Small electronics and appliance assemblers still close many housings by hand. Torque varies, screws are missed, and people tire. They need a desktop screw-tightening gantry: a robot that stands on an ordinary bench, takes loose screws, sets each at a taught point and tightens it. One person loads the work and starts the cycle.

The assembler runs the machine for two shifts, indoors, in light dust. Its own technician does the repairs, with hand tools and parts from general suppliers, so wearing parts must come out without stripping the machine. A stop button must cut the motors' power and keep the head from falling. Nothing may start again until someone asks for it.

The maker builds small automation machines. It has machining, sheet metal, finishing, wiring and assembly, and regular suppliers of castings, mouldings, profiles, springs, circuit boards, motion parts and pneumatics.

| Need | Target or limit |
|---|---|
| Travel | 300 × 300 mm level, 100 mm vertical |
| Speed | 500 mm/s level, 250 mm/s vertical |
| Load | 5 kg of work with fixture; 5 kg of tool |
| Screws | M3 pan head, to 12 mm long, to 1.5 N m |
| Access | beside walls 25 mm high |
| Work height with fixture | to 70 mm |
| Existing fixtures | M4 screws on a 40 mm grid, 160 × 120 mm between outer screws |
| Return to a taught point | within 0.1 mm |
| Time per screw | 6 s |
| Space, hoses included | 850 wide × 700 deep × 850 mm high |
| Mass | 60 kg |
| Site supplies | 230 V, at most 500 W; air at 5 to 6 bar |
| Volume | 200 a year |

## Design

**What the targets ask of the axes**

I plan ramps of 2 m/s². Estimated moving masses, with full loads, are 6 kg for the work, 11 kg for everything that crosses the bridge, and 7 kg for what rises and falls. The bit pushes with up to about 70 N, so the work's support carries 5 × 9.81 + 70 ≈ 120 N.

**1. The work moves under a fixed bridge**

A bridge that travels over still work would move about 19 kg, and over its 500 mm width it would need a rail and a belt on each side. A moving table is 6 kg on one rail. Its 135 mm depth plus 310 mm between buffers fits a 500 mm base. The bit's line also stays fixed in Y, so screws can be offered on that line and fetched with X and Z alone.

**2. Screws are fetched by vacuum**

Blowing screws down a hose saves the trip, but needs opening jaws around the bit, which foul a 25 mm wall. I use a bought presenter on a shelf at the left and a 7 mm nozzle around a 4 × 100 mm bit. At 0.8 bar below ambient, the 5 mm bore holds a screw with 19.6 mm² × 0.08 = 1.6 N. The nozzle retracts 5.5 mm and leaves the bit 3.5 mm proud.

**3. Belts for X and Y, a ball screw for Z**

- **X and Y:** a 10 mm lead screw would turn at 3,000 rpm for 500 mm/s, where a stepper has little torque left. A 24-tooth, 3 mm pulley moves 72 mm a turn, so 417 rpm is enough. The motor gives 0.8 N m / 11.5 mm = 70 N. X needs 11 × 2 = 22 N and Y 12 N, plus friction.
- **Z:** a belt would load its motor with 69 N × 11.5 mm = 0.79 N m just to hold the head. A 12 mm ball screw of 10 mm lead needs 0.11 N m. At 1,500 rpm, 0.27 N m gives about 150 N at 90% efficiency, against 69 + 14 = 83 N. The screw can run back, so the motor has a spring-applied brake.
- **Z motor:** it hangs behind the module and drives by a short belt. In line, motor and brake would add 75 mm on top, where the cable chain and ejector sit.

**4. One rail per axis**

X and Y share a 15 mm rail, two short blocks, motor, belt, pulleys and buffers, so the technician stocks one set, apart from a longer rail and belt for X once that drive is widened as the check below asks. The price is leverage. At the end of Y's travel, with work that overhangs the table, 70 N acts 150 mm from the saddle's middle. Over a block spacing of 44 mm that is 70 × 150 / 44 = 240 N, down on one block and up on the other, besides the direct load. Sideways it acts up to 153 mm from the rail and tilts the blocks with 11 N m. Two rails would be stiffer, but the second must be set parallel to the first.

**5. A light frame that stays square**

A 20 mm steel base plate of 440 × 500 mm would weigh 34.5 kg, over half the allowance. Two 6063 profiles joined by 6061 cross members carry a 6 mm deck instead. Columns of 30 × 90 mm stand outside the base. The bit lies 161 mm ahead of the beam's middle, so its thrust twists the beam with 11 N m; a closed rear chamber resists this. Two dowels at each column joint set the bridge square. The X rail lies inside the beam's front, and the carriage reaches round a 74 mm cover through slots above and below.

**6. A soft push on the screw**

A 16 × 50 mm air cylinder lowers the driver through a spring of 2.65 N/mm, fitted 10 mm short of its free length. It pushes with 26 N at rest, 42 N at the 6 mm of float used for driving, and 66 N at the 15 mm stop. The driver's weight adds about 8 N as drawn, so 70 N covers driving; a 5 kg tool would make it 42 + 49 = 91 N, for which guides and frame must still be worked out before release. At 5 bar the piston gives 201 mm² × 0.5 = 100 N, so the cylinder stays out. Lost air would let a raised driver sink 50 mm, so a pilot-operated check valve at the lower port traps the air that holds it: (201 − 28) mm² × 0.5 = 86 N, against at most 5 × 9.81 = 49 N. The bought driver has a 1.5 N m clutch; a split collar on a short 12 mm rail holds it.

**7. Power, stop and cables**

A 24 V, 350 W supply feeds controller and drives; driver and presenter have their own supplies. The stop button drops two relays, which cut the stepper drives and the mains to driver and presenter. The Z brake closes, and the cylinder draws the bit up. Only the start button restores power. Air is shut off by hand at the inlet, with a three-way cock that also vents the machine; the driver stays up at first, but trapped air leaks slowly, so the technician props it at once and then presses the check valve's release. Wires climb inside the right column and follow a drag chain to the head; the hoses to the head share that chain. Motor, brake and home sensor of Z share one plug.

**Making, at 200 a year**

- **Extruded 6063, then machined:** base sides, columns, beam, Y and Z channels, X and Y covers. T-slots, ledges and hollow chambers come from the die, so these pieces keep a constant section. The seats of the X, Y and Z rails are each milled together with a 1.5 mm datum shoulder.
- **Milled 6061:** table, saddle, carriage, slider, head plate, housings, shelf. Holes and pockets are reached from straight directions.
- **Laser-cut DC01, folded where needed:** console, panels, hood, motor box, flags, clips. Deck, Y caps and Z cover are laser-cut from 6061. Holes with a bend between them are larger.
- **Turned:** stainless posts, spacers and spring sleeve; 42CrMo4 nozzle and gland; aluminium vacuum chamber.
- **Bought:** guides, motors, belts, ball screw, bearings, air units, driver, presenter, screen, supplies, drives, fasteners.

**Assembly and service**

1. Join sides and cross members; fit the left column.
2. Build the X drive in the beam; fit beam and right column.
3. Fit the floor with its electrics tray, then console and rear panel. Wire from above.
4. Lower the deck, with its Y drive, onto two dowels; add cover and table.
5. Build the Z drive and screw it to the carriage; add slider, covers and chain.
6. Add head plate, cylinder, driver and nozzle, then shelf and presenter.

For service, the shelf with its presenter, the table and the Y cover come off; then four screws release deck and Y axis as one. The nozzle's gland unscrews by hand. Y's motor slides in slots to tension its belt; a jack screw draws X's idler.

**Check against the brief**

- **Travel:** met by the axes, 310 × 310 × 111 mm between buffers; missed in X as room for work. The presenter stands under the left end and leaves about 280 mm. For screw faces less than about 30 mm above the table, the head plate must clear it too, which leaves about 240 mm. Before release, base, bridge and X drive must become 300 + 10 − 240 = 70 mm wider, 10 mm of it clearance, with the presenter moved out: the hardware is then 810 mm wide, and a screw takes 0.28 s more.
- **Speed, loads:** met by drive force; guide stiffness and life to be tested.
- **Screws, torque:** the nozzle's 5.7 mm cup takes the 5.6 mm head. The clutch is rated at just 1.5 N m, with nothing to spare; its true limit and torque scatter are to be tested.
- **Walls:** met; the head plate stays 34 − 6 = 28 mm above the driving bit's tip.
- **Work height:** met, 79 mm under a hanging 12 mm screw with the driver lowered; 112 mm passes under the Z module.
- **Fixtures:** met by 20 M4 threads, 5 × 4 at 40 mm, so 160 × 120 mm between the outer ones.
- **Return within 0.1 mm:** to be tested. A microstep is 72 / 12,800 = 0.006 mm, but belt and single rail give more.
- **Time per screw:** to be tested. Two longest X trips 1.7 s, four vertical moves up to 1.6 s, and 24 turns at 1,000 rpm 1.4 s make 4.7 s, or 5.0 s with the wider X drive.
- **Space:** met as drawn, without the enclosure. Beside the wider hardware, enclosure and hoses have 850 − 810 = 40 mm of width, and their fit is still to be shown. Hardware is 740 × 611 × 635 mm; with hoses, leads and a mains plug about 680 deep and, with the driver raised, less than 800 high.
- **Mass:** met as drawn, 50 kg. Another 70 mm of deck, floor and beam adds about 3 kg, so the enclosure may weigh 60 − 53 = 7 kg, as much as 1.9 m² of bare 3 mm polycarbonate; whether that is enough is still to be shown.
- **Power:** to be tested; the supplies can deliver 425 W, close to the limit after losses.
- **Air:** met at 5 bar by the cylinder, 100 N against the spring's 66 N; whether the ejector then reaches 0.8 bar below ambient is to be tested.
- **Stop:** missed. The circuit cuts the power, but through one channel and without a safety relay. The Z brake acts through the belt, so a broken belt lets the head fall. Without air the check valve holds a raised driver only until the trapped air has leaked away, and how long that takes is to be tested; one on its way down can still sink the rest of its 50 mm. X and Y have no brakes and may coast to their buffers. Before release, a safety relay must cut the power through two monitored channels, and the brake must grip the ball screw itself, with ejector and terminal block moved to make room. There is no guard, and the site's risk assessment alone can't cover access: before release the machine needs an enclosure, within the brief's space and mass, whose door stays locked until all axes stand still and keeps their power off while open; they then home again after each loading. None of the changes required before release, here or under Travel, is in the model yet: it still has the narrower base, bridge and X drive, the presenter in its old place, the single-channel stop and the Z brake on the motor, and it lacks the enclosure.
- **Volume:** processes chosen for 200 a year; not costed.
- **Dust:** to be tested. Covers shield the X, Y and Z guides, but the driver's short rail is open and the floor's air intake has no filter.
- **Wearing parts:** shown for the nozzle, freed by hand, and the driver, behind a cap with four screws; changing belts and guides is to be tried on a built machine.

Other trade-offs: there are no encoders, so a lost step shows only at the next homing; whether the planned ramps lose any is to be tested. X's load is some 50 times its rotor's inertia, hence the gentle ramps. The motor's window opens the beam's closed chamber at the right end, and how far the 11 N m twist it there must be worked out before release.

design.py (build123d, millimetres) builds the pieces and their assembly, and ends with product, the parts list, where each made piece names the folder of its shop programs. Its other words: bodies: what moves as one, the first standing still; joins: how the copies of a body hold; joints: a tree, each at 0 in the pose drawn; stops: copies that meet at the end of a range; couples: gears, screws, belts and cables; springs: their two ends; cables: drawn only; order: each copy with the way it comes from, and how far; show: about six seconds of the product at work; slings: cloth or cord fast to two bodies; in_place: wound, tied or threaded where it sits; carries: the load of its use; yearly: how many are made in a year; spec: the ratings, loads, sizes and flows of such a product; drives: what moves each axis; tools: tool points with their payload; unit: two parts of one bought reducer or screw. Part 1 of 5:

FILE: design.py
"""Desktop screw-tightening gantry: 300 x 300 x 100 mm, one table, vacuum pick-up from a screw presenter."""

import math
from itertools import product as combinations

from build123d import *


UP, DOWN, LEFT, RIGHT, FRONT, BACK = (0, 0, 1), (0, 0, -1), (-1, 0, 0), (1, 0, 0), (0, -1, 0), (0, 1, 0)
CUT = Mode.SUBTRACT


def pm(half, middle=0):
    return (middle - half, middle + half)


def row(count, pitch, middle=0):
    return tuple(middle + (k - (count - 1) / 2) * pitch for k in range(count))


def grid(x, y, z):
    """Every point of the given coordinates; each is a number or a tuple of numbers."""
    return list(combinations(*(v if isinstance(v, tuple) else (v,) for v in (x, y, z))))


def level(spots, z):
    return [(x, y, z) for x, y in spots]


# ---------------------------------------------------------------- sizes: threads and fits
PITCH = {3: 0.5, 4: 0.7, 5: 0.8, 6: 1}
CLEARANCE = {3: 3.4, 4: 4.5, 5: 5.5, 6: 6.6}
BENT_CLEARANCE = {3: 3.8, 4: 4.8}  # where a bend lies between the holes
COUNTERBORE = {3: 6, 4: 7.5, 5: 9, 6: 11}
COUNTERSINK = {3: 6.8, 4: 9}
CLINCH_HOLE, STANDOFF_HOLE = {3: 4.2, 4: 5.4}, {3: 4.2, 4: 7.1}
DOWEL_D, DOWEL_L, DOWEL_SUNK, DOWEL_SLIP, DOWEL_ROOM = 5, 10, 6, 5.02, 4.5
DOWEL_SLOT = (7, 5.05)  # one dowel locates in a hole, the other clocks in a slot
SHOULDER_W, SHOULDER_H = 3, 1.5  # the datum edge that is milled with each rail's seat
PLAY = 0.05  # of bought guides, a side
SPACER_PLAY = 0.1  # of spacers on their shafts
LEAD_IN = 0.5  # chamfer at the mouth of a seat
DIE_R = 0.5  # corners of extruded sections

# ---------------------------------------------------------------- sizes: base
BASE_W, BASE_L, BASE_Z, DECK_Z = 440, 500, 15, 120
BASE_H = DECK_Z - BASE_Z
SIDE_TOP, T_SLOT_X, T_SLOT = 25, 13, (6.2, 2, 11, 8)  # 6 mm T-slot: mouth, lip, chamber, depth
SIDE_WEB, SIDE_BAND, SIDE_FLANGE, SIDE_LEDGE = 5, 10, (30, 8), (33, 6)
SIDE_WAIST = (28, 62)  # the thin web lies between these heights
SIDE_ROWS = (18, 80)  # heights of the screws for columns, cheeks and rear panel
DECK_T, DECK_GAP = 6, 0.3
DECK_W = BASE_W - 2 * (SIDE_TOP + DECK_GAP)
CROSS_Y, CROSS_T, CROSS_H, CROSS_SCREWS = pm(230, BASE_L / 2), 12, 36, (7, 20)
CROSS_Z, CROSS_L = DECK_Z - DECK_T - CROSS_H, BASE_W - 2 * SIDE_BAND
DECK_SCREWS, DECK_DOWELS, LONG_DOWEL_L = grid((-8, 30), CROSS_Y, 0), grid(11, CROSS_Y, 0), 16  # deck and Y axis lift out as one, and these set them true again
FLANGE_X = BASE_W / 2 - 20
BOTTOM_T, BOTTOM_FRONT, BOTTOM_SCREWS_Y, FOOT_Y = 3, -84, row(4, 156, BASE_L / 2), pm(190, BASE_L / 2)
FOOT_D, FOOT_H = 30, BASE_Z - BOTTOM_T
WAY_D, WAY_Z = 25, 60  # cable way from the base into the right column

SHEET_T, BEND_R = 1.5, 1.5
CONSOLE_TOP, CONSOLE_ANGLE, CONSOLE_DROP, CONSOLE_RETURN = 12, 50, 90, 20
CONSOLE_FRONT = -CONSOLE_TOP - CONSOLE_DROP / math.tan(math.radians(CONSOLE_ANGLE))
SLOPE = Pos(0, -CONSOLE_TOP, 0) * Rot(CONSOLE_ANGLE, 0, 0)  # the console's face: y runs up it, z out of it
EAR_SPAN, EAR_DEPTH, EAR_SCREWS = (-107, -10), 18, grid(pm(BASE_W / 2), (-92, -25), -10)
PANEL_ROW, STOP_X, START_X, SCREEN_X, BUTTON_HOLE = -57, -172, -96, 55, 22.3  # IEC 60947-5-1, 22 mm
BEZEL, BEZEL_T, WINDOW = (173, 109), 1, (116, 87)
SCREEN_POSTS = grid(pm(72, SCREEN_X), pm(42, PANEL_ROW), 0)
CHEEK_T, CHEEK_LAP = 2, 14
FAN_AT, FAN_HOLES = (100, 47), 25  # 60 mm fan, holes 50
INLET_AT, INLET_CUT, INLET_SCREWS = (-120, 50), (28, 48), 20  # IEC 60320 C14 module
EARTH_AT, GLAND_AT = (-70, 50), (-170, 50)
CONSOLE_EARTH, BOTTOM_EARTH, FRAME_EARTH, DECK_EARTH = (-120, -76), (-50, 475), (-40, 20), (24, 85)  # the coat is masked under each lug
STUD_L, LUG_T, NUT_H = 12, 0.8, 3.2

# electrics, wired and serviced from above with the deck out; mains lies left of the earth terminals and 24 V right of them
TRAY, TRAY_T, TRAY_Y, TRAY_Z = (360, 430), 3, 235, 22
TRAY_POSTS = grid(pm(168), pm(197), 0)
TRAY_TOP = Pos(0, TRAY_Y, TRAY_Z + TRAY_T)
SUPPLY_AT, SUPPLY, SUPPLY_HOLES = (-118, 70), (115, 215, 30), grid(pm(25), pm(75), 0)
POWER_UNIT_AT, POWER_UNIT, POWER_UNIT_HOLES = (-143, -125), (70, 120, 40), grid(0, pm(45), 0)
SMALL_SUPPLY_AT, SMALL_SUPPLY, SMALL_SUPPLY_HOLES = (-72, -96), (51, 62, 28), grid(0, pm(20), 0)
DRIVES_AT, DRIVE, DRIVE_HOLES = [(138, y) for y in row(3, 128)], (75.5, 118, 34), grid(0, pm(56), 3)
DIN_AT, DIN_L, DIN_HOLES = (15, 30), 130, grid(pm(40), 0, 1)  # EN 60715 rail, 35 x 7.5
MAINS_TERMINALS, EARTH_TERMINALS = ("neutral", "live"), ("mains earth", "supply earth", "panel earth", "frame earth")
LOW_TERMINALS, FUSES = ("minus", "return", "plus", "held", "switched"), ("control fuse", "drive fuse")
TERMINALS, END_CLAMPS = dict(zip(MAINS_TERMINALS + EARTH_TERMINALS + LOW_TERMINALS + FUSES, row(13, 8.2))), pm(56.5)
RELAYS_AT, RELAY, RELAY_FLANGE, RELAY_HOLES = {"driver": (-38, 100), "drives": (56, 100)}, (33.5, 50.5, 39), (68.5, 2), grid(0, pm(30), 0)
RELAY_TABS, RELAY_TAB_Y, RELAY_TAB_H = dict(zip(("first", "second", "coil"), row(3, 12))), 14, 8
BOARD_AT, BOARD, BOARD_T, BOARD_CORNER, BOARD_POST = (10, -115), (160, 100), 1.6, 3, 10
BOARD_HOLES = grid(pm(75), pm(45), 0)
BOARD_PLACE = Pos(BOARD_AT[0], TRAY_Y + BOARD_AT[1], TRAY_Z + BOARD_POST) * Rot(0, 0, 90)
SOCKETS = {
    **dict(zip(("screen", "z drive", "y drive", "x drive", "brake", "feed valve", "vacuum valve"), grid((-58, -38, -18, 2, 22, 38, 54), -41, BOARD_T))),
    **dict(zip(("start", "stop", "driver", "presenter", "vacuum", "y home", "x home", "head"), grid((-61, -48, -32, -16, -1, 15, 31, 49), 41, BOARD_T))),
    "supply": (73, 0, BOARD_T),
}

# ---------------------------------------------------------------- sizes: the belt drive that X and Y share
# Its own frame: x across, y along the travel, z up from the face that carries the rail.
BIT_Y = 254
RAIL_15 = dict(width=15, height=12.5, screw=4, sunk=5.3)  # EG15 rail, M4 at 60
BLOCK_15 = dict(width=34, length=40, body=23, gap=4.5, height=24, holes=13, rows=0, screw=4, deep=6)  # EGH15SA
NIPPLE_D, NIPPLE_L, NIPPLE_Z = 5, 5.7, 18.5  # each block's grease nipple looks outward
RAIL_L, RAIL_HOLES, BLOCK_Y = 410, grid(0, row(7, 60), 0), pm(22)
BLOCK_SCREWS = grid(pm(BLOCK_15["holes"]), BLOCK_Y, 0)
MOTOR_W, MOTOR_HOLES, MOTOR_PILOT, MOTOR_L, TENSION = 57, pm(47.14 / 2), 38.1, 56, 1.5  # NEMA 23
TEETH, BELT_PITCH, PULLEY_D, PULLEY_RIM, BELT_T, BELT_W = 24, 3, 22.2, 26, 1.2, 15  # HTD 3M
BELT_X, PULLEY_Y, PULLEY_Z = 35, (275 - TEETH) * BELT_PITCH / 4, 0.5
MOTOR_SCREWS = [(BELT_X + x, PULLEY_Y + y, 0) for x in MOTOR_HOLES for y in MOTOR_HOLES]
IDLER_AT, POST_D, POST_BORE, POST_COLLAR, POST_H = (BELT_X, -PULLEY_Y, 0), 10, 5.2, 2, 17
CLAMP, CLAMP_X, CLAMP_SCREWS, JAW_SCREWS, JAW_T = (15, 28, 21), BELT_X - PULLEY_D / 2, grid(8, pm(5), 0), grid(0, pm(10.5), -3.5), 4  # the belt passes under the clamp for a change
CLAMP_GROOVES, GROOVE_D, KEY_ROOM, KEY_NOTCH = 9, 2, (16, 12), (5, 3.5)
CAR_L, STRIKER = 100, (15, 7, 10)  # a lug under each end of the car, beside the grease nipple, strikes the buffer
BUFFER_D, BUFFER_H, BUFFER_STUD, BUFFER_X, BUFFER_Y, BUFFER_Z = 15, 15, 10, -11.5, BASE_W / 2, 21  # 1.4 J squeeze it by 4.2, with the clamp 2 short of the pulley
STROKE = BUFFER_Y - BUFFER_H - CAR_L / 2  # to each side of the middle: 150 of work and 5 of overtravel
STOP_BLOCK, STOP_SCREWS, STOP_SUNK = (23, 18, 29), grid(pm(6.5), 6, 0), 6
DRIVE_ENDS = [Pos(BUFFER_X, y, 0) * Rot(0, 0, turn) for y, turn in zip(pm(BUFFER_Y), (180, 0))]
SENSOR_AT, SENSOR_HOLES, LEAD_HOLE = (19.5, -209, 0), pm(9.5), 11  # the flag trips it 1 past the work's end; its plug passes the hole
FLAG_T, FLAG_AT, FLAG_SCREWS, FLAG_W, FLAG_REACH, FLAG_H = 1, (SENSOR_AT[0], -36, 0), grid(7.5, pm(6), 0), 24, 22, 17

# ---------------------------------------------------------------- sizes: Y axis and table
Y_W, Y_H, Y_CAP_T, Y_WALL, Y_WALL_H = 115, 37, 4, 3, 21
Y_L = BASE_L - 2 * Y_CAP_T
Y_PORTS, Y_PORT_D, Y_COVER_PORTS, Y_COVER_LIP = grid(pm(43), 0, 14), 9, grid(pm(53.5), 0, 33), 8
Y_RAIL_X, Y_POSE = -15, 24
Y_DRIVE = Pos(Y_RAIL_X, BIT_Y, DECK_Z + Y_WALL)
Y_CAR = Y_DRIVE * Pos(0, Y_POSE, BLOCK_15["height"])
SADDLE_W, SADDLE_POST, SADDLE_RISE, SADDLE_T, SADDLE_DIP, SADDLE_STEP = 144, 13, 13, 6, 5, (40, 48.5)
TABLE, TABLE_SCREWS, TABLE_DOWELS, TABLE_GRID = (185, 135, 8), grid(pm(66), pm(22.5), 0), grid(pm(66), 0, 0), grid(row(5, 40), row(4, 40), 0)
SADDLE_PLACE = Y_CAR * Pos(-Y_RAIL_X, 0, 0)
TABLE_PLACE = SADDLE_PLACE * Pos(0, 0, SADDLE_RISE)

# ---------------------------------------------------------------- sizes: bridge
COLUMN, COLUMN_H, COLUMN_WALL, COLUMN_BOSS, BRIDGE_Y, CAP_T = (30, 90), 452, 4, 9, 370, 6
COLUMN_X, COLUMN_Y = (BASE_W + COLUMN[0]) / 2, BRIDGE_Y + COLUMN[1] / 2
COLUMN_SCREWS_Y, CAP_SCREWS = pm(25), grid(pm(10), pm(40), 0)
COLUMN_DOWEL_Y = 39.5  # two dowels to the base and two to the beam hold the bridge square
BEAM_Z, BEAM_H, BEAM_WALL, BEAM_REAR = 371, 100, 6, 4
BEAM_FLOOR, BEAM_PAD, BEAM_BOSS = 33, (45, 69), 10  # web, the pad behind the rail, screw bosses
BEAM_ROWS, BEAM_LIP_HOLE = (5, 80.5), (-182, 0, BEAM_H - BEAM_WALL / 2)
BEAM_SCREWS = grid(0, (39.5, 74), BEAM_ROWS)
BEAM_PLACE = Pos(0, BRIDGE_Y, BEAM_Z)
BEAM_WAY, BEAM_WAY_R = (184, 64, 42, 28), 8  # cable way under the chain's end: x, y, length, width
COLUMN_WAY, STRIP_T = (12, 417, 44, 21), 1.5  # cable way from the right column into the beam: y, z, length, width; their edge strips
MOTOR_WINDOW_X, MOTOR_SOCKET = 132, (18, 8, 8)  # the beam's back is open from here to its end, for the motor and its plug
TENSIONER, TENSIONER_SPAN, TAKE_UP = (12, 8), (-23, 8), 2  # a jack screw through the left column draws the X idler this far each way
X_RAIL_Z, HEAD_X = 445, 19
X_IN_BEAM = Location(Plane((0, BEAM_FLOOR, X_RAIL_Z - BEAM_Z), x_dir=DOWN, z_dir=FRONT))
X_DRIVE = BEAM_PLACE * X_IN_BEAM
X_CAR = X_DRIVE * Pos(0, HEAD_X, BLOCK_15["height"])
X_COVER, X_COVER_SCREWS = (BASE_W + 2 * COLUMN[0], 74, 6), grid(pm(COLUMN_X + 10), pm(21.5), 0)
X_MIDDLE = X_RAIL_Z - BEAM_Z - BEAM_H / 2  # of the beam, in the drive's frame
CARRIAGE_T, CARRIAGE_H, CARRIAGE_HALF, CARRIAGE_GAP, CARRIAGE_NECK = 8, 25, 43, 38, 10
CARRIAGE_SCREWS, CARRIAGE_DOWELS = grid(row(3, 35), pm(45), 0), grid(24, pm(45), 0)
HOOD, HOOD_T, HOOD_X, HOOD_TAB, HOOD_SCREWS = (100, 64, 14), 1, 177, 15, grid(pm(59), pm(22), 0)
HOOD_Z = X_RAIL_Z - BELT_X

# ---------------------------------------------------------------- sizes: Z axis
# Its own frame: x across, y up from the channel's foot, z forward from the channel's floor.
Z_W, Z_L, Z_FOOT, Z_FLOOR, Z_WALL, Z_WALL_H, Z_BOSS, Z_END_T = 96, 287, 290, 7, 3, 30.5, (7, 7.5), 10
Z_BACK = BRIDGE_Y + BEAM_FLOOR - BLOCK_15["height"] - CARRIAGE_H
Z_AXIS = Location(Plane((HEAD_X, Z_BACK - Z_FLOOR, Z_FOOT), x_dir=RIGHT, z_dir=FRONT))
Z_MOUNT = BEAM_Z + BEAM_H / 2 - Z_FOOT
Z_PORTS = grid(pm(44), 0, (-3.5, 26.5))
Z_DEPTH, Z_COVER_W, Z_COVER_T, Z_COVER_X = 47, 79, 3, pm(22)
Z_RANGE, Z_WORK, Z_POSE = (-81, 30), (-76, 24), 154  # from buffer to buffer, and the 100 of work within it, which ends with a screw driven on the table's face
RAIL_12 = dict(width=12, height=8, screw=3, sunk=4.5)  # MGN12 rail, M3 at 25
BLOCK_12 = dict(width=27, length=45, body=31, gap=3, height=13, holes=10, rows=pm(10), screw=3, deep=3.5)
Z_RAIL_X, Z_RAIL_L, Z_RAIL_HOLES, Z_BLOCK_Y = -24, 225, grid(0, row(9, 25), 0), pm(27.5)
Z_RAIL_Y = Z_POSE + sum(Z_RANGE) / 2
Z_SENSOR_AT, Z_FLAG_AT = (4, 232, 0), (4, 31, 11)
SCREW_X, SCREW_Z, SCREW_D, LEAD, JOURNAL_D, PULLEY_BORE = 19, 16, 12, 10, 8, 6.35  # ball screw 1210
SCREW_FOOT = Pos(HEAD_X + SCREW_X, Z_BACK - Z_FLOOR - SCREW_Z, Z_FOOT)
NUT_D, NUT_FLANGE, NUT_SCREWS, NUT_Y = 24, (40, 30, 10), grid(pm(11.3), pm(11.3), 0), -14
NUT_BRACKET, NUT_BRACKET_SCREWS = (40, 30.5, 34), grid(pm(16), -15.5, (-18, -28))
HOUSING, HOUSING_Z, HOUSING_SCREWS, HOUSING_CAP_T, HOUSING_CAP_SCREWS = (40, 32, 17), 244, grid(pm(15), SCREW_Z, 8.5), 3, grid(pm(15), -4, 0)
BEARING_608, BEARING_688, BEARING_CLEAR = (8, 12.5, 22, 7), (8, 10.6, 16, 5), 18  # bore, inner ring, outside, width
PINCH, BEARING_FLOAT = 0.3, 1  # the upper bearings stand proud of their housing, and the cap clamps them with its screws at 0.5 N m; the lower one floats
SPACER_H, LOCK_NUT, Z_BELT_W = 3.5, (14, 6.5), 9
Z_PULLEY_Z = HOUSING_Z + HOUSING[2] + SPACER_H + LOCK_NUT[1] + 1
Z_CENTRES = (64 - TEETH) * BELT_PITCH / 2
Z_MOTOR_Y = math.sqrt(Z_CENTRES**2 - SCREW_X**2) - Z_FLOOR - SCREW_Z
Z_MOTOR_Z, Z_MOTOR_L, BRAKE_L = HOUSING_Z + HOUSING[2], 45, 30
MOTOR_PLATE, MOTOR_PLATE_SCREWS, BOX_SCREWS = (Z_W - 2 * SHEET_T, 64, 8), grid(pm(35), 0, 4), grid(pm(Z_W / 2), (22, 50), 4)
BOX_D, BOX_H, BOX_WAY = MOTOR_PLATE[1] + SHEET_T, 102, (Z_W / 2, 41, -14)
CONNECTOR_D, CONNECTOR_IN, CONNECTOR_OUT = 16, 10, 22  # one plug takes motor, brake and home sensor off the loom
BELT_NOTCH = (11.5, 35, 17)  # middle, width, depth
Z_REAR = Pos(HEAD_X, Z_BACK, Z_FOOT)
MOTOR_PLATE_PLACE, TOP_PLACE = Z_REAR * Pos(0, 0, Z_MOTOR_Z), Z_REAR * Pos(0, 0, Z_L)
SLIDER, SLIDER_UNDER, SLIDER_FACE, SLIDER_EAR = (104, 110, 31), 18.5, 26, 40.5
SLIDER_FOOT = BUFFER_H - Z_POSE - Z_RANGE[0]  # it strikes the lower buffer before the bit reaches the Y cover
SLIDER_TOP = SLIDER_FOOT + SLIDER[1]
SLIDER_PAD = (6, 14, 4.5)  # the flag's pad: its edge, its lower end, the corner's radius
Z_STOP = Pos(Z_RAIL_X, Z_POSE + Z_RANGE[1] + SLIDER_TOP + BUFFER_H, 0)
SLIDER_PLACE = Z_AXIS * Pos(0, Z_POSE, BLOCK_12["height"])
SLIDER_SCREWS = grid(pm(BLOCK_12["holes"], Z_RAIL_X), tuple(y for b in Z_BLOCK_Y for y in pm(BLOCK_12["holes"], b)), 0)
NUT_PLACE = SCREW_FOOT * Pos(0, 0, Z_POSE + NUT_Y)
BRACKET_T, BRACKET_W, BRACKET_AT, BRACKET_SCREWS = 6, 50, (0, 42, Z_END_T), grid(pm(15), 9, 0)
BRACKET_PLACE = TOP_PLACE * Pos(*BRACKET_AT)
EJECTOR_AT, EJECTOR_SCREWS = (44, -34, Z_END_T), grid(-11, pm(6), 0)
JUNCTION_AT, JUNCTION, JUNCTION_FOOT, JUNCTION_WAYS, JUNCTION_SCREWS = (-16, -34, Z_END_T), (36, 20, 12), 5, pm(4.75), grid(pm(14.25), 0, 0)

# ---------------------------------------------------------------- sizes: drag chain
CHAIN_PITCH, CHAIN_H, CHAIN_W, CHAIN_WALL, CHAIN_BAR = 30, 23, 37, 6, 2.5
CHAIN_AT = (149, BRIDGE_Y + 70.5, BEAM_Z + BEAM_H + CHAIN_H / 2)
CHAIN_RISE = BRACKET_PLACE.position.Z + BRACKET_T - BEAM_Z - BEAM_H
CHAIN_KNEES = [28 * (k + 1) for k in range(5)]
CHAIN_LAST = 180 - math.degrees(math.asin(CHAIN_RISE / CHAIN_PITCH - sum(math.sin(math.radians(a)) for a in CHAIN_KNEES)))
CHAIN_TURNS = [0] * 11 + CHAIN_KNEES + [CHAIN_LAST] + [180] * 6  # each link's angle: lying on the beam, in the bend, above
CHAIN_PINS = [(-CHAIN_PITCH * sum(math.cos(math.radians(a)) for a in CHAIN_TURNS[:k]), CHAIN_PITCH * sum(math.sin(math.radians(a)) for a in CHAIN_TURNS[:k])) for k in range(len(CHAIN_TURNS) + 1)]
CHAIN_END_SCREWS = grid(6, pm(7), -CHAIN_H / 2)
CHAIN_TOP = Pos(*CHAIN_AT) * Pos(CHAIN_PINS[-1][0], 0, CHAIN_PINS[-1][1])

# ---------------------------------------------------------------- sizes: head
HEAD_PLATE, HEAD_DROP, HEAD_SCREWS = (SLIDER[0], 226, 8), 172, grid(pm(46), row(3, 43), 0)
HEAD_PLACE = SLIDER_PLACE * Pos(0, 0, SLIDER[2])
HEAD_FACE = HEAD_PLACE * Pos(0, 0, HEAD_PLATE[2])
DRIVER_X, CYLINDER_X, CYLINDER_OUT = -12, 26, 23
JAW_HOLES = grid(pm(18, DRIVER_X), -167, 0)
FEED, FLOAT, NOZZLE_LIFT = 50, 15, 5.5  # with the nozzle pushed in, the bit stands 3.5 proud
FEED_RAIL_L, FEED_RAIL_Y, FEED_RAIL_HOLES = 125, -71.5, grid(0, row(5, 25), 0)
FEED_GROOVE, FEED_STOP = 1, (DRIVER_X - 11, -131, 0)  # the rail's datum groove, and a screw head that keeps the block on it with the float bolt out
SLIDE_Y, SLIDE_W, SLIDE_SPAN, SLIDE_T = -100.5, 52, (-15.5, 38.5), 8
SLIDE_OUT = BLOCK_12["height"] - FEED_GROOVE
SLIDE_PLACE = HEAD_FACE * Pos(DRIVER_X, SLIDE_Y, SLIDE_OUT)
COLLAR_H, COLLAR_D, COLLAR_OUT, COLLAR_GAP, COLLAR_CAP_T = 22, 32, 29, 1, 19.5
COLLAR_Y = SLIDE_SPAN[1] - COLLAR_H / 2
COLLAR_SCREWS = grid(pm(20.5), pm(5.25), 0)
ARM_END, ARM_T, ARM_OUT, ARM_ROOT, ARM_HOLE = 49, 10, 21, 4.5, 7
HANGER_Y, HANGER_W, HANGER_FOOT, HANGER_T, HANGER_R, HANGER_SCREWS = 12, 52, (19, 8), 6, 13, grid(pm(19.5), 10.5, 0)
HANGER_PLACE = HEAD_FACE * Pos(CYLINDER_X, HANGER_Y, 0)
HEAD_Z = Z_FOOT + Z_POSE
NOSE_Z = HEAD_Z + SLIDE_Y + SLIDE_SPAN[0]
NOSE = Pos(HEAD_X + DRIVER_X, BIT_Y, NOSE_Z)  # the lower face of the driver's barrel
CYLINDER = Pos(HEAD_X + CYLINDER_X, HEAD_FACE.position.Y - CYLINDER_OUT, HEAD_Z + HANGER_Y)  # its front shoulder
CYLINDER_L, CYLINDER_PORTS, CYLINDER_NOSE, ROD_L, ROD_THREAD = 119, (7.5, 112), 16, 38 + FEED, 16  # ISO 6432, 16 mm bore: nose M16 x 1.5, rod M6
CHECK_VALVE_L, CHECK_PILOT = 16, (0, 18, 8)  # it stands between the lower port and its throttle; the mouth of its pilot fitting
ARM_Z = NOSE_Z - CYLINDER.position.Z
CUSHION_D, CUSHION_WIRE, CUSHION_L, CUSHION_FREE = 13, 1.5, 39, 49  # 26 N at rest, 42 N at the 6 of float that drives a screw, 66 N at the stop
SLEEVE_D, SLEEVE_FLANGE, SLEEVE_FLATS = 9, 3, 11
CHAMBER_D, CHAMBER_L, CHAMBER_THREAD, CHAMBER_ROOM, CHAMBER_WALL, CHAMBER_BORE, CHAMBER_PORT = 20.5, 32, (16, 1), 11.5, 3, 9.25, -21
PORT_FLAT = (10, 1)  # width and depth of the face that the elbow seals on
SEAL_D, SEAL_DEPTH, SEAL_LEAD, BIT_WAY = 8, 2, 0.3, 4.6  # rotary lip seal 4 x 8 x 2
BIT_D, BIT_L, BIT_TIP = 4, 100, -90  # fed out, the tip is 34 below the head plate
CHAMBER_TAPPED = (9, 8)  # depth of its threads for the driver and for the gland
GLAND_D, GLAND_L, GLAND_THREAD, GLAND_TAIL, GLAND_RELIEF = 12, 5, (10, 0.75), 5.5, (9, 1.2)
NOZZLE_D, NOZZLE_L, NOZZLE_BORE, NOZZLE_CUP, NOZZLE_FLANGE, NOZZLE_SPIGOT = 7, 65.5, 5, (5.7, 1.8), (8.6, 1), 6.4  # for M3 pan heads
NOZZLE_Z = GLAND_TAIL - CHAMBER_L
WALL_Z = -CHAMBER_ROOM - CHAMBER_WALL
NOZZLE_SPRING = (8.2, 0.6, WALL_Z - NOZZLE_Z - NOZZLE_FLANGE[1], 17.5)  # outside, wire, fitted, free

# ---------------------------------------------------------------- sizes: presenter and air units
SHELF, SHELF_AT = (263, 190, 10), (-273.5, 263, DECK_Z)
SHELF_SLOTS, SHELF_SLOT = grid((-33.5, BASE_W / -2 + T_SLOT_X - SHELF_AT[0]), pm(86), 0), (36, 5.5)
SHELF_STOP_Y = SHELF_AT[1] - SHELF[1] / 2 - 4.75  # the shelf is pushed against the head of this screw
PRESENTER, PRESENTER_STEP, PRESENTER_FEET = (257, 154, 166), (170, 83), 6
PRESENTER_PLACE = Pos(-400, SHELF_AT[1] - PRESENTER[1] / 2, DECK_Z + SHELF[2] + PRESENTER_FEET)
PRESENTER_SCREWS = [(22, 160), (6, 119), (6, 40), (139, 6), (163, 123), (228, 76), (250, 28)]
LID_X, PICK_X, PICK_Y, TRACK_Y = (41, 141), 244, BIT_Y - PRESENTER_PLACE.position.Y, 82
CLIP_X, CLIP_W, CLIP_LEGS, CLIP_HOLES = (53, 225), 10, (15, 20), (9, 14)
CLIPS = [PRESENTER_PLACE * Pos(x, y, -PRESENTER_FEET) * Rot(0, 0, a) for x in CLIP_X for y, a in ((0, 0), (PRESENTER[1], 180))]
COLUMN_FACE = BASE_W / 2 + COLUMN[0]
VALVES, VALVE, VALVE_SCREWS = grid(COLUMN_FACE, 398, (265, 365)), (18, 27, 43), [(0, -8, -14), (0, 8, -14)]
VALVE_OUTLETS = grid(VALVE[0] / 2, -VALVE[1] / 2, (-6, 8))
VACUUM_SWITCH_AT, VACUUM_SWITCH, VACUUM_SWITCH_SCREWS = (COLUMN_FACE, 400, 216), (17, 30, 34), grid(0, pm(10), 0)
REGULATOR_AT, REGULATOR_OUT, REGULATOR_SCREWS = (COLUMN_FACE + 29, 404, 152), 29, grid(0, pm(19), 22)
AIR_OUTLETS = grid(pm(6.5), 30, 8)  # the regulator's twin outlet, one to each valve
VALVE_WAY = (436, 318)  # the air units' leads enter the column here


# ---------------------------------------------------------------- features
def on(way, points, frame=Pos()):
    """Places at the points, their z along way: out of the face."""
    return [frame * Location(Plane(p, z_dir=way)) for p in points]


def moved(points, by):
    return [tuple(Vector(p) + Vector(by)) for p in points]


def within(frame, points):
    return [tuple((frame * Pos(*p)).position) for p in points]


def block(x, y, z, mode=Mode.ADD):
    with Locations((sum(x) / 2, sum(y) / 2, sum(z) / 2)):
        Box(abs(x[1] - x[0]), abs(y[1] - y[0]), abs(z[1] - z[0]), mode=mode)


def boss(way, points, d, height, mode=Mode.ADD):
    with Locations(*on(way, points)):
        Cylinder(d / 2, height, align=(Align.CENTER, Align.CENTER, Align.MIN), mode=mode)


def drill(way, points, d, depth):
    """Holes into the face that looks along way."""
    with Locations(*on(way, points)):
        Cylinder(d / 2, depth, align=(Align.CENTER, Align.CENTER, Align.MAX), mode=CUT)


def tap(way, points, size, depth):
    """Blind threads; the core hole goes two pitches deeper."""
    drill(way, points, size, depth)
    drill(way, points, size - PITCH[size], depth + 2 * PITCH[size])


def counterbore(way, points, size, depth, sunk):
    drill(way, points, CLEARANCE[size], depth)
    drill(way, points, COUNTERBORE[size], sunk)


def countersink(way, points, size, depth):
    drill(way, points, CLEARANCE[size], depth)
    with Locations(*on(way, points)):
        Cone(0, COUNTERSINK[size] / 2, COUNTERSINK[size] / 2, align=(Align.CENTER, Align.CENTER, Align.MAX), mode=CUT)


def seat(way, points, d, depth):
    """A bore that takes a bearing, a pin or a spigot, with its lead-in."""
    drill(way, points, d, depth)
    with Locations(*on(way, points)):
        Cone(d / 2 - LEAD_IN, d / 2 + LEAD_IN, 2 * LEAD_IN, align=(Align.CENTER, Align.CENTER, Align.MAX), mode=CUT)


def jig_seat(way, points, depth):
    """A dowel's hole that keeps the point of its drill."""
    seat(way, points, DOWEL_D, depth)
    with Locations(*on(way, moved(points, Vector(way) * -depth))):
        Cone(0, DOWEL_D / 2, 0.3 * DOWEL_D, align=(Align.CENTER, Align.CENTER, Align.MAX), mode=CUT)


def slots(plane, spots, length, width, angle=0):
    with BuildSketch(plane) as sketch:
        with Locations(*[spot[:2] for spot in spots]):
            SlotOverall(length, width, rotation=angle)
    return sketch.sketch


def dowel_seats(way, points, depth=DOWEL_ROOM):
    """A reamed hole, and a slot that points at it."""
    seat(way, points[:1], DOWEL_SLIP, depth)
    face = Plane(points[1], x_dir=Vector(points[0]) - Vector(points[1]), z_dir=way)
    extrude(slots(face, [(0, 0)], *DOWEL_SLOT), -depth, mode=CUT)


def shoulder(frame, rail, length, side=-1):
    """The datum edge that a rail is pushed against, in the rail's frame."""
    with Locations(frame * Pos(side * (rail["width"] + SHOULDER_W) / 2, 0, SHOULDER_H / 2)):
        Box(SHOULDER_W, length, SHOULDER_H)


def strikers(rail_x):
    """The lugs under a car whose rail lies at rail_x."""
    wide, long, high = STRIKER
    for y in pm((CAR_L - long) / 2):
        block(pm(wide / 2, rail_x + BUFFER_X), pm(long / 2, y), (-high, 0))


def rounded(plane, size, radius, spot=(0, 0)):
    with BuildSketch(plane) as sketch:
        with Locations(spot):
            RectangleRounded(size[0], size[1], radius)
    return sketch.sketch


def outline(plane, corners, radius=0):
    with BuildSketch(plane) as sketch:
        Polygon(*corners, align=None)
        if radius:
            fillet(sketch.vertices(), radius)
    return sketch.sketch


def both_sides(half):
    return [*half, *[(-x, y) for x, y in reversed(half)]]


def turned(*corners, mode=Mode.ADD):
    """Revolves (diameter, z) corners about Z."""
    revolve(outline(Plane.XZ, [(d / 2, z) for d, z in corners]), Axis.Z, mode=mode)


def folded(plane, path, thickness, radius):
    """The section of a bent sheet: one face follows the path, and the metal lies to its left."""
    face = [Vector(p) for p in path]
    normals = [(b - a).normalized().rotate(Axis.Z, 90) for a, b in zip(face, face[1:])]
    turns = list(zip(normals, normals[1:]))
    back = [p + n * thickness for p, n in zip(face, [normals[0], *[(m + n) / (1 + m.dot(n)) for m, n in turns], normals[-1]])]
    with BuildSketch(plane) as sketch:
        Polygon(*face, *reversed(back), align=None)
        for p, q, (m, n) in zip(face[1:], back[1:], turns):
            outer, inner = (p, q) if m.cross(n).Z > 0 else (q, p)
            fillet(sketch.vertices().sort_by_distance(inner)[0], radius)
            fillet(sketch.vertices().sort_by_distance(outer)[0], radius + thickness)
    return sketch.sketch


# ---------------------------------------------------------------- base
def base_side_section():
    mouth, lip, chamber, deep = T_SLOT
    ledge = BASE_H - DECK_T
    groove = [(mouth / 2, BASE_H), (mouth / 2, BASE_H - lip), (chamber / 2, BASE_H - lip), (chamber / 2, BASE_H - deep)]
    return outline(Plane.XZ, [
        (0, 0), (SIDE_FLANGE[0], 0), SIDE_FLANGE, (SIDE_BAND, SIDE_FLANGE[1]),
        (SIDE_BAND, SIDE_WAIST[0]), (SIDE_WEB, SIDE_WAIST[0]), (SIDE_WEB, SIDE_WAIST[1]), (SIDE_BAND, SIDE_WAIST[1]),
        (SIDE_BAND, ledge - SIDE_LEDGE[1]), (SIDE_LEDGE[0], ledge - SIDE_LEDGE[1]), (SIDE_LEDGE[0], ledge), (SIDE_TOP, ledge), (SIDE_TOP, BASE_H),
        *[(T_SLOT_X + x, z) for x, z in both_sides(groove)], (0, BASE_H)], DIE_R)


def make_left_base_side():
    with BuildPart() as side:
        extrude(base_side_section(), BASE_L, dir=BACK)
        counterbore(LEFT, grid(0, CROSS_Y, tuple(CROSS_Z - BASE_Z + z for z in CROSS_SCREWS)), 6, SIDE_BAND, 6)
        drill(LEFT, grid(0, tuple(COLUMN_Y + y for y in COLUMN_SCREWS_Y), SIDE_ROWS), 6, SIDE_BAND)
        seat(LEFT, grid(0, COLUMN_Y + COLUMN_DOWEL_Y, SIDE_ROWS), DOWEL_D, DOWEL_SUNK)
        drill(LEFT, grid(0, CHEEK_LAP / 2, SIDE_ROWS), 4, SIDE_BAND)
        drill(DOWN, grid(BASE_W / 2 - FLANGE_X, BOTTOM_SCREWS_Y, 0), 4, SIDE_FLANGE[1])
        drill(DOWN, grid(BASE_W / 2 - FLANGE_X, FOOT_Y, 0), 6, SIDE_FLANGE[1])
        tap(BACK, grid(SIDE_BAND / 2, BASE_L, SIDE_ROWS), 4, 10)
    return side.part


def make_right_base_side():
    with BuildPart() as side:
        add(mirror(make_left_base_side(), Plane.YZ, mode=Mode.PRIVATE))
        drill(RIGHT, [(0, COLUMN_Y, WAY_Z - BASE_Z)], WAY_D, SIDE_WEB)
    return side.part


def make_cross_member():
    with BuildPart() as member:
        half = [(CROSS_L / 2, 0), (CROSS_L / 2, CROSS_H - 9), (CROSS_L / 2 - 23, CROSS_H - 9), (CROSS_L / 2 - 32, CROSS_H)]
        extrude(outline(Plane.XZ, both_sides(half)), CROSS_T / 2, both=True)
        fillet([e for e in member.edges().filter_by(Axis.Y).group_by(Axis.Z)[1] if abs(e.center().X) < CROSS_L / 2 - 1], 8)
        for way in (LEFT, RIGHT):
            tap(way, grid(way[0] * CROSS_L / 2, 0, CROSS_SCREWS), 6, 14)
        tap(UP, [(x, 0, CROSS_H) for x, y, _ in DECK_SCREWS if y == CROSS_Y[0]], 4, 13)
        jig_seat(UP, [(DECK_DOWELS[0][0], 0, CROSS_H)], LONG_DOWEL_L - DECK_T - Y_WALL)
        drill(BACK, [(FRAME_EARTH[0], CROSS_T / 2, FRAME_EARTH[1])], 4, CROSS_T)
    return member.part


Y_STOP_SCREWS = [point for end in DRIVE_ENDS for point in within(end, STOP_SCREWS)]


def make_deck():
    drive = Y_DRIVE * Pos(0, 0, -Y_WALL - DECK_Z)
    with BuildPart() as deck:
        block(pm(DECK_W / 2), (DECK_GAP, BASE_L - DECK_GAP), (-DECK_T, 0))
        drill(UP, DECK_SCREWS, CLEARANCE[4], DECK_T)
        drill(UP, DECK_DOWELS, CLEARANCE[6], DECK_T)
        drill(UP, [(*DECK_EARTH, 0)], 4, DECK_T)
        drill(UP, within(drive, RAIL_HOLES + Y_STOP_SCREWS), 4, DECK_T)
        drill(UP, within(drive, [IDLER_AT]), 5, DECK_T)
        drill(UP, within(drive * Pos(*SENSOR_AT), grid(SENSOR_HOLES, 0, 0)), 3, DECK_T)
        drill(UP, within(drive, [SENSOR_AT]), LEAD_HOLE, DECK_T)
        extrude(slots(Plane.XY, within(drive, MOTOR_SCREWS), 6 + 2 * TENSION, 6, 90), -DECK_T, mode=CUT)
        extrude(slots(Plane.XY, within(drive, [(BELT_X, PULLEY_Y, 0)]), 38.5 + 2 * TENSION, 38.5, 90), -DECK_T, mode=CUT)
    return deck.part


def make_console():
    with BuildPart() as console:
        path = [(0, 0), (-CONSOLE_TOP, 0), (CONSOLE_FRONT, -CONSOLE_DROP), (CONSOLE_FRONT, -BASE_H), (CONSOLE_FRONT + CONSOLE_RETURN, -BASE_H)]
        extrude(folded(Plane.YZ, path, SHEET_T, BEND_R), BASE_W / 2, both=True)
        face, root = Plane(SLOPE), BASE_W / 2 - 2 * SHEET_T - BEND_R
        relief = (EAR_SPAN[0] - SHEET_T, EAR_SPAN[1] + SHEET_T)
        ear = Plane(face.from_local_coords((0, EAR_SPAN[1], 0)), x_dir=RIGHT, z_dir=-face.y_dir)
        for side in pm(1):
            extrude(outline(face, [(side * x, y) for x, y in ((root, relief[0]), (BASE_W, relief[0]), (BASE_W, relief[1]), (root, relief[1]))]), SHEET_T, dir=-face.z_dir, mode=CUT)
            path = [(side * BASE_W / 2, -EAR_DEPTH), (side * BASE_W / 2, 0), (side * root, 0)]
            extrude(folded(ear, path[::side], SHEET_T, BEND_R), EAR_SPAN[1] - EAR_SPAN[0], dir=ear.z_dir)
            drill((side, 0, 0), within(SLOPE, [p for p in EAR_SCREWS if p[0] * side > 0]), CLINCH_HOLE[3], SHEET_T)
        extrude(rounded(face, (WINDOW[0] + 2, WINDOW[1] + 2), 0.8, (SCREEN_X, PANEL_ROW)), -SHEET_T, mode=CUT)
        drill(face.z_dir, within(SLOPE, grid((STOP_X, START_X), PANEL_ROW, 0)), BUTTON_HOLE, SHEET_T)
        drill(face.z_dir, within(SLOPE, SCREEN_POSTS), STANDOFF_HOLE[3], SHEET_T)
        drill(DOWN, [(*CONSOLE_EARTH, -BASE_H)], 4, SHEET_T)
    return console.part


def make_cheek():
    with BuildPart() as cheek:
        corners = [(CHEEK_LAP, 0), (-CONSOLE_TOP, 0), (CONSOLE_FRONT, -CONSOLE_DROP), (CONSOLE_FRONT, -BASE_H), (CHEEK_LAP, -BASE_H)]
        extrude(outline(Plane.YZ, corners, SHEET_T + BEND_R), CHEEK_T / 2, both=True)
        drill(RIGHT, grid(CHEEK_T / 2, CHEEK_LAP / 2, tuple(z - BASE_H for z in SIDE_ROWS)), BENT_CLEARANCE[4], CHEEK_T)
        drill(RIGHT, [(CHEEK_T / 2, y, z) for x, y, z in within(SLOPE, EAR_SCREWS) if x > 0], BENT_CLEARANCE[3], CHEEK_T)
    return cheek.part


def make_screen_bezel():
    with BuildPart() as bezel:
        extrude(rounded(Plane.XY, BEZEL, 4), BEZEL_T)
        extrude(rounded(Plane.XY, WINDOW, 0.8), BEZEL_T, mode=CUT)
    return bezel.part


def make_bottom_panel():
    with BuildPart() as panel:
        extrude(rounded(Plane.XY, (BASE_W, BASE_L - BOTTOM_FRONT), 3, (0, (BASE_L + BOTTOM_FRONT) / 2)), -BOTTOM_T)
        drill(UP, grid(pm(FLANGE_X), BOTTOM_SCREWS_Y, 0), CLEARANCE[4], BOTTOM_T)
        drill(UP, [(*BOTTOM_EARTH, 0)], 4, BOTTOM_T)
        drill(UP, grid(pm(FLANGE_X), FOOT_Y, 0), CLEARANCE[6], BOTTOM_T)
        drill(UP, moved(TRAY_POSTS, (0, TRAY_Y, 0)), STANDOFF_HOLE[4], BOTTOM_T)
        extrude(slots(Plane.XY, grid(row(16, 14), -25, 0), 45, 4, 90), -BOTTOM_T, mode=CUT)  # air intake
    return panel.part


def make_rear_panel():
    with BuildPart() as panel:
        extrude(rounded(Plane.XZ, (BASE_W, BASE_H), 2, (0, BASE_H / 2)), SHEET_T, dir=BACK)
        drill(FRONT, grid(pm((BASE_W - SIDE_BAND) / 2), 0, SIDE_ROWS), CLEARANCE[4], SHEET_T)
        drill(FRONT, grid(pm(FAN_HOLES, FAN_AT[0]), 0, pm(FAN_HOLES, FAN_AT[1] - BASE_Z)), CLEARANCE[4], SHEET_T)
        for x, length in zip(row(7, 7, FAN_AT[0]), (34, 48, 54, 56, 54, 48, 34)):
            extrude(slots(Plane.XZ, [(x, FAN_AT[1] - BASE_Z)], length, 4, 90), SHEET_T, dir=BACK, mode=CUT)
        extrude(rounded(Plane.XZ, INLET_CUT, 1, (INLET_AT[0], INLET_AT[1] - BASE_Z)), SHEET_T, dir=BACK, mode=CUT)
        drill(FRONT, grid(pm(INLET_SCREWS, INLET_AT[0]), 0, INLET_AT[1] - BASE_Z), CLINCH_HOLE[3], SHEET_T)
        drill(FRONT, [(EARTH_AT[0], 0, EARTH_AT[1] - BASE_Z)], 4, SHEET_T)
        drill(FRONT, [(GLAND_AT[0], 0, GLAND_AT[1] - BASE_Z)], 12.3, SHEET_T)
    return panel.part


def make_electrics_tray():
    with BuildPart() as tray:
        extrude(rounded(Plane.XY, TRAY, 5), -TRAY_T)
        drill(UP, TRAY_POSTS + moved(SUPPLY_HOLES, SUPPLY_AT) + moved(POWER_UNIT_HOLES, POWER_UNIT_AT), CLEARANCE[4], TRAY_T)
        drill(UP, moved(SMALL_SUPPLY_HOLES, SMALL_SUPPLY_AT), CLEARANCE[3], TRAY_T)
        drill(UP, [(x, y, 0) for at in DRIVES_AT for x, y, _ in moved(DRIVE_HOLES, at)] + [(x, y, 0) for x, y, _ in moved(DIN_HOLES, DIN_AT)], 3, TRAY_T)
        drill(UP, [point for at in RELAYS_AT.values() for point in moved(RELAY_HOLES, at)], CLINCH_HOLE[4], TRAY_T)
        drill(UP, within(Pos(*BOARD_AT) * Rot(0, 0, 90), BOARD_HOLES), STANDOFF_HOLE[3], TRAY_T)
    return tray.part


def make_controller_board():
    with BuildPart() as board:
        extrude(rounded(Plane.XY, BOARD, BOARD_CORNER), BOARD_T)
        drill(DOWN, BOARD_HOLES, 3.2, BOARD_T)
    return board.part


# ---------------------------------------------------------------- Y axis, and the drive pieces that X shares
def y_channel_section():
    port_x, _, port_z = Y_PORTS[1]
    inside = Y_W / 2 - Y_WALL
    with BuildSketch(Plane.XZ) as section:
        Polygon(*both_sides([(Y_W / 2, 0), (Y_W / 2, Y_WALL_H), (inside, Y_WALL_H), (inside, port_z + 2), (port_x, port_z + 2), (port_x, port_z - 2), (inside, port_z - 2), (inside, Y_WALL)]), align=None)
        with Locations(*[(x, z) for x, _, z in Y_PORTS]):
            Circle(Y_PORT_D / 2)
        fillet([v for v in section.vertices() if abs(v.X) > inside - 1], DIE_R)
    return section.sketch


def make_y_channel():
    drive = Pos(Y_RAIL_X, BIT_Y - Y_CAP_T, Y_WALL)
    with BuildPart() as channel:
        extrude(y_channel_section(), Y_L, dir=BACK)
        shoulder(drive, RAIL_15, RAIL_L)
        dowel_seats(DOWN, moved(DECK_DOWELS, (0, -Y_CAP_T, 0)), Y_WALL)
        drill(UP, within(drive, RAIL_HOLES + Y_STOP_SCREWS) + moved(DECK_SCREWS, (0, -Y_CAP_T, Y_WALL)), CLEARANCE[4], Y_WALL)
        drill(UP, within(drive, [IDLER_AT]), CLEARANCE[5], Y_WALL)
        drill(UP, within(drive * Pos(*SENSOR_AT), grid(SENSOR_HOLES, 0, 0)), CLEARANCE[3], Y_WALL)
        drill(UP, within(drive, [SENSOR_AT]), LEAD_HOLE, Y_WALL)
        drill(UP, within(drive, [(BELT_X, PULLEY_Y, 0)]), 14, Y_WALL)
        extrude(slots(Plane.XY, within(drive, MOTOR_SCREWS), CLEARANCE[4] + 2 * TENSION, CLEARANCE[4], 90), Y_WALL, mode=CUT)
        extrude(slots(Plane.XY.offset(Y_WALL + 1), within(drive, MOTOR_SCREWS[2:]), *KEY_ROOM, 90), Y_WALL_H, mode=CUT)  # room for the key
        tap(FRONT, Y_PORTS, 4, 10)
        tap(BACK, moved(Y_PORTS, (0, Y_L, 0)), 4, 10)
    return channel.part


def y_cover_section():
    inside = Y_W / 2 - Y_COVER_LIP
    return outline(Plane.XZ, both_sides([(inside, -Y_WALL), (inside, -Y_COVER_LIP), (Y_W / 2, -Y_COVER_LIP), (Y_W / 2, 0)]), 1)


def make_y_cover():
    with BuildPart() as cover:
        extrude(y_cover_section(), Y_L, dir=BACK)
        tap(FRONT, moved(Y_COVER_PORTS, (0, 0, -Y_H)), 3, 8)
        tap(BACK, moved(Y_COVER_PORTS, (0, Y_L, -Y_H)), 3, 8)
    return cover.part


def make_y_cap():
    with BuildPart() as cap:
        extrude(rounded(Plane.XZ, (Y_W, Y_H), 1, (0, Y_H / 2)), Y_CAP_T, dir=BACK)
        drill(FRONT, Y_PORTS, CLEARANCE[4], Y_CAP_T)
        drill(FRONT, Y_COVER_PORTS, CLEARANCE[3], Y_CAP_T)
    return cap.part


def make_saddle():
    post, (step, edge) = SADDLE_W / 2 - SADDLE_POST, SADDLE_STEP
    wing = SADDLE_T - SADDLE_DIP
    with BuildPart() as saddle:
        half = [(step, 0), (step, -SADDLE_DIP), (SADDLE_W / 2, -SADDLE_DIP), (SADDLE_W / 2, SADDLE_RISE), (post, SADDLE_RISE), (post, wing), (edge, wing), (edge, SADDLE_T)]
        extrude(outline(Plane.XZ, both_sides(half)), CAR_L / 2, both=True)
        strikers(Y_RAIL_X)
        for _, y, _ in JAW_SCREWS:  # a key reaches the belt jaw here
            block((step, SADDLE_W / 2), pm(KEY_NOTCH[0] / 2, y), (-SADDLE_DIP, KEY_NOTCH[1] - SADDLE_DIP), CUT)
        countersink(UP, moved(BLOCK_SCREWS + moved(CLAMP_SCREWS, (CLAMP_X, 0, 0)), (Y_RAIL_X, 0, SADDLE_T)), 4, SADDLE_T)
        drill(UP, moved(moved(FLAG_SCREWS, FLAG_AT), (Y_RAIL_X, 0, SADDLE_T)), 3, SADDLE_T)
        drill(UP, moved(TABLE_SCREWS, (0, 0, SADDLE_RISE)), 5, SADDLE_RISE + SADDLE_DIP)
        seat(UP, moved(TABLE_DOWELS, (0, 0, SADDLE_RISE)), DOWEL_D, DOWEL_SUNK)
    return saddle.part


def make_table():
    with BuildPart() as table:
        extrude(rounded(Plane.XY, TABLE, 1.5), TABLE[2])
        counterbore(UP, moved(TABLE_SCREWS, (0, 0, TABLE[2])), 5, TABLE[2], 5.2)
        drill(DOWN, TABLE_GRID, 4, TABLE[2])
        dowel_seats(DOWN, TABLE_DOWELS)
    return table.part


def make_idler_post():
    journal = BEARING_688[0]
    with BuildPart() as post:
        turned((POST_BORE, 0), (POST_D, 0), (POST_D, POST_COLLAR), (journal, POST_COLLAR), (journal, POST_H - 0.3), (journal - 0.6, POST_H), (POST_BORE, POST_H))
    return post.part


def make_idler_spacer():
    return make_ring(BEARING_688[0] + SPACER_PLAY, POST_D, 0, POST_H - POST_COLLAR - 2 * BEARING_688[3])


def make_belt_clamp():
    with BuildPart() as clamp:
        block((0, CLAMP[0]), pm(CLAMP[1] / 2), (-CLAMP[2], 0))
        drill(DOWN, grid(0, row(CLAMP_GROOVES, BELT_PITCH), -CLAMP[2]), GROOVE_D, CLAMP[2])  # the belt's teeth lie in these
        tap(UP, CLAMP_SCREWS, 4, 10)
        drill(LEFT, JAW_SCREWS, CLEARANCE[3], CLAMP[0])
    return clamp.part


def make_belt_jaw():
    with BuildPart() as jaw:
        block((-JAW_T, 0), pm(CLAMP[1] / 2), (-CLAMP[2], -0.2))
        block((0, BELT_T), pm(CLAMP[1] / 2), (-6.5, -0.2))
        drill(LEFT, moved(JAW_SCREWS, (-JAW_T, 0, 0)), 3, JAW_T + BELT_T)
    return jaw.part

def make_belt_tensioner():
    wide, thick = TENSIONER
    with BuildPart() as tensioner:  # the nut of the X idler's screw
        block(pm(wide / 2), TENSIONER_SPAN, (-thick, 0))
        drill(UP, [(0, 0, 0)], 5, thick)
        tap(FRONT, [(0, TENSIONER_SPAN[0], -thick / 2)], 4, 16)
    return tensioner.part


def make_stop_block():
    wide, long, high = STOP_BLOCK
    with BuildPart() as stop:
        extrude(rounded(Plane.XY, (wide, long), 1, (0, long / 2)), high)
        counterbore(UP, moved(STOP_SCREWS, (0, 0, high)), 4, high, STOP_SUNK)
        tap(FRONT, [(0, 0, BUFFER_Z)], 4, BUFFER_STUD + 1.5)
    return stop.part


def make_home_flag():
    with BuildPart() as flag:
        extrude(folded(Plane.XZ, [(12.5, 0), (-FLAG_T / 2, 0), (-FLAG_T / 2, -FLAG_H)], FLAG_T, FLAG_T), FLAG_W / 2, both=True)
        block(pm(FLAG_T / 2), (-FLAG_REACH, -FLAG_W / 2), (-FLAG_H, -6))
        drill(UP, FLAG_SCREWS, CLEARANCE[3], FLAG_T)
    return flag.part


# ---------------------------------------------------------------- bridge
def column_section():
    x, y = COLUMN[0] / 2, COLUMN[1] / 2
    half = [(x - COLUMN_BOSS, COLUMN_WALL - y), (x - COLUMN_BOSS, COLUMN_BOSS - y), (x - COLUMN_WALL, COLUMN_BOSS - y)]
    with BuildSketch() as section:
        RectangleRounded(*COLUMN, 1.5)
        add(outline(Plane.XY, both_sides(half + [(a, -b) for a, b in reversed(half)]), 1), mode=CUT)
    return section.sketch


COLUMN_DOWELS = [grid(COLUMN[0] / 2, COLUMN_DOWEL_Y, rows) for rows in (SIDE_ROWS, tuple(BEAM_Z - BASE_Z + z for z in BEAM_ROWS))]
JACK_AT = (BEAM_FLOOR + BEAM_WALL + TENSIONER[1] / 2 - COLUMN[1] / 2, HOOD_Z - BASE_Z)


def column_body():
    """What the columns share, as it lies in the left one."""
    with BuildPart() as column:
        extrude(column_section(), COLUMN_H)
        for pair in COLUMN_DOWELS:
            dowel_seats(RIGHT, pair)
        for size, key, spots in ((6, 11, grid(0, COLUMN_SCREWS_Y, SIDE_ROWS)), (5, 9.5, moved(BEAM_SCREWS, (0, -COLUMN[1] / 2, BEAM_Z - BASE_Z)))):
            drill(RIGHT, moved(spots, (COLUMN[0] / 2, 0, 0)), CLEARANCE[size], COLUMN_WALL)
            drill(LEFT, moved(spots, (-COLUMN[0] / 2, 0, 0)), key, COLUMN_WALL)
        tap(FRONT, [(x + COLUMN_X, -COLUMN[1] / 2, BEAM_Z + BEAM_H / 2 - BASE_Z + z) for x, z, _ in X_COVER_SCREWS if x < 0], 3, 6)
        tap(UP, moved(CAP_SCREWS, (0, 0, COLUMN_H)), 3, 8)
        drill(RIGHT, [(COLUMN[0] / 2, BEAM_FLOOR - BUFFER_Z - COLUMN[1] / 2, X_RAIL_Z - BUFFER_X - BASE_Z)], 4, COLUMN_WALL)  # for the buffer
    return column.part


def make_left_column():
    with BuildPart() as column:
        add(column_body())
        drill(RIGHT, [(COLUMN[0] / 2, *JACK_AT)], CLEARANCE[4], COLUMN_WALL)
        drill(LEFT, [(-COLUMN[0] / 2, *JACK_AT)], 8, COLUMN_WALL)
    return column.part
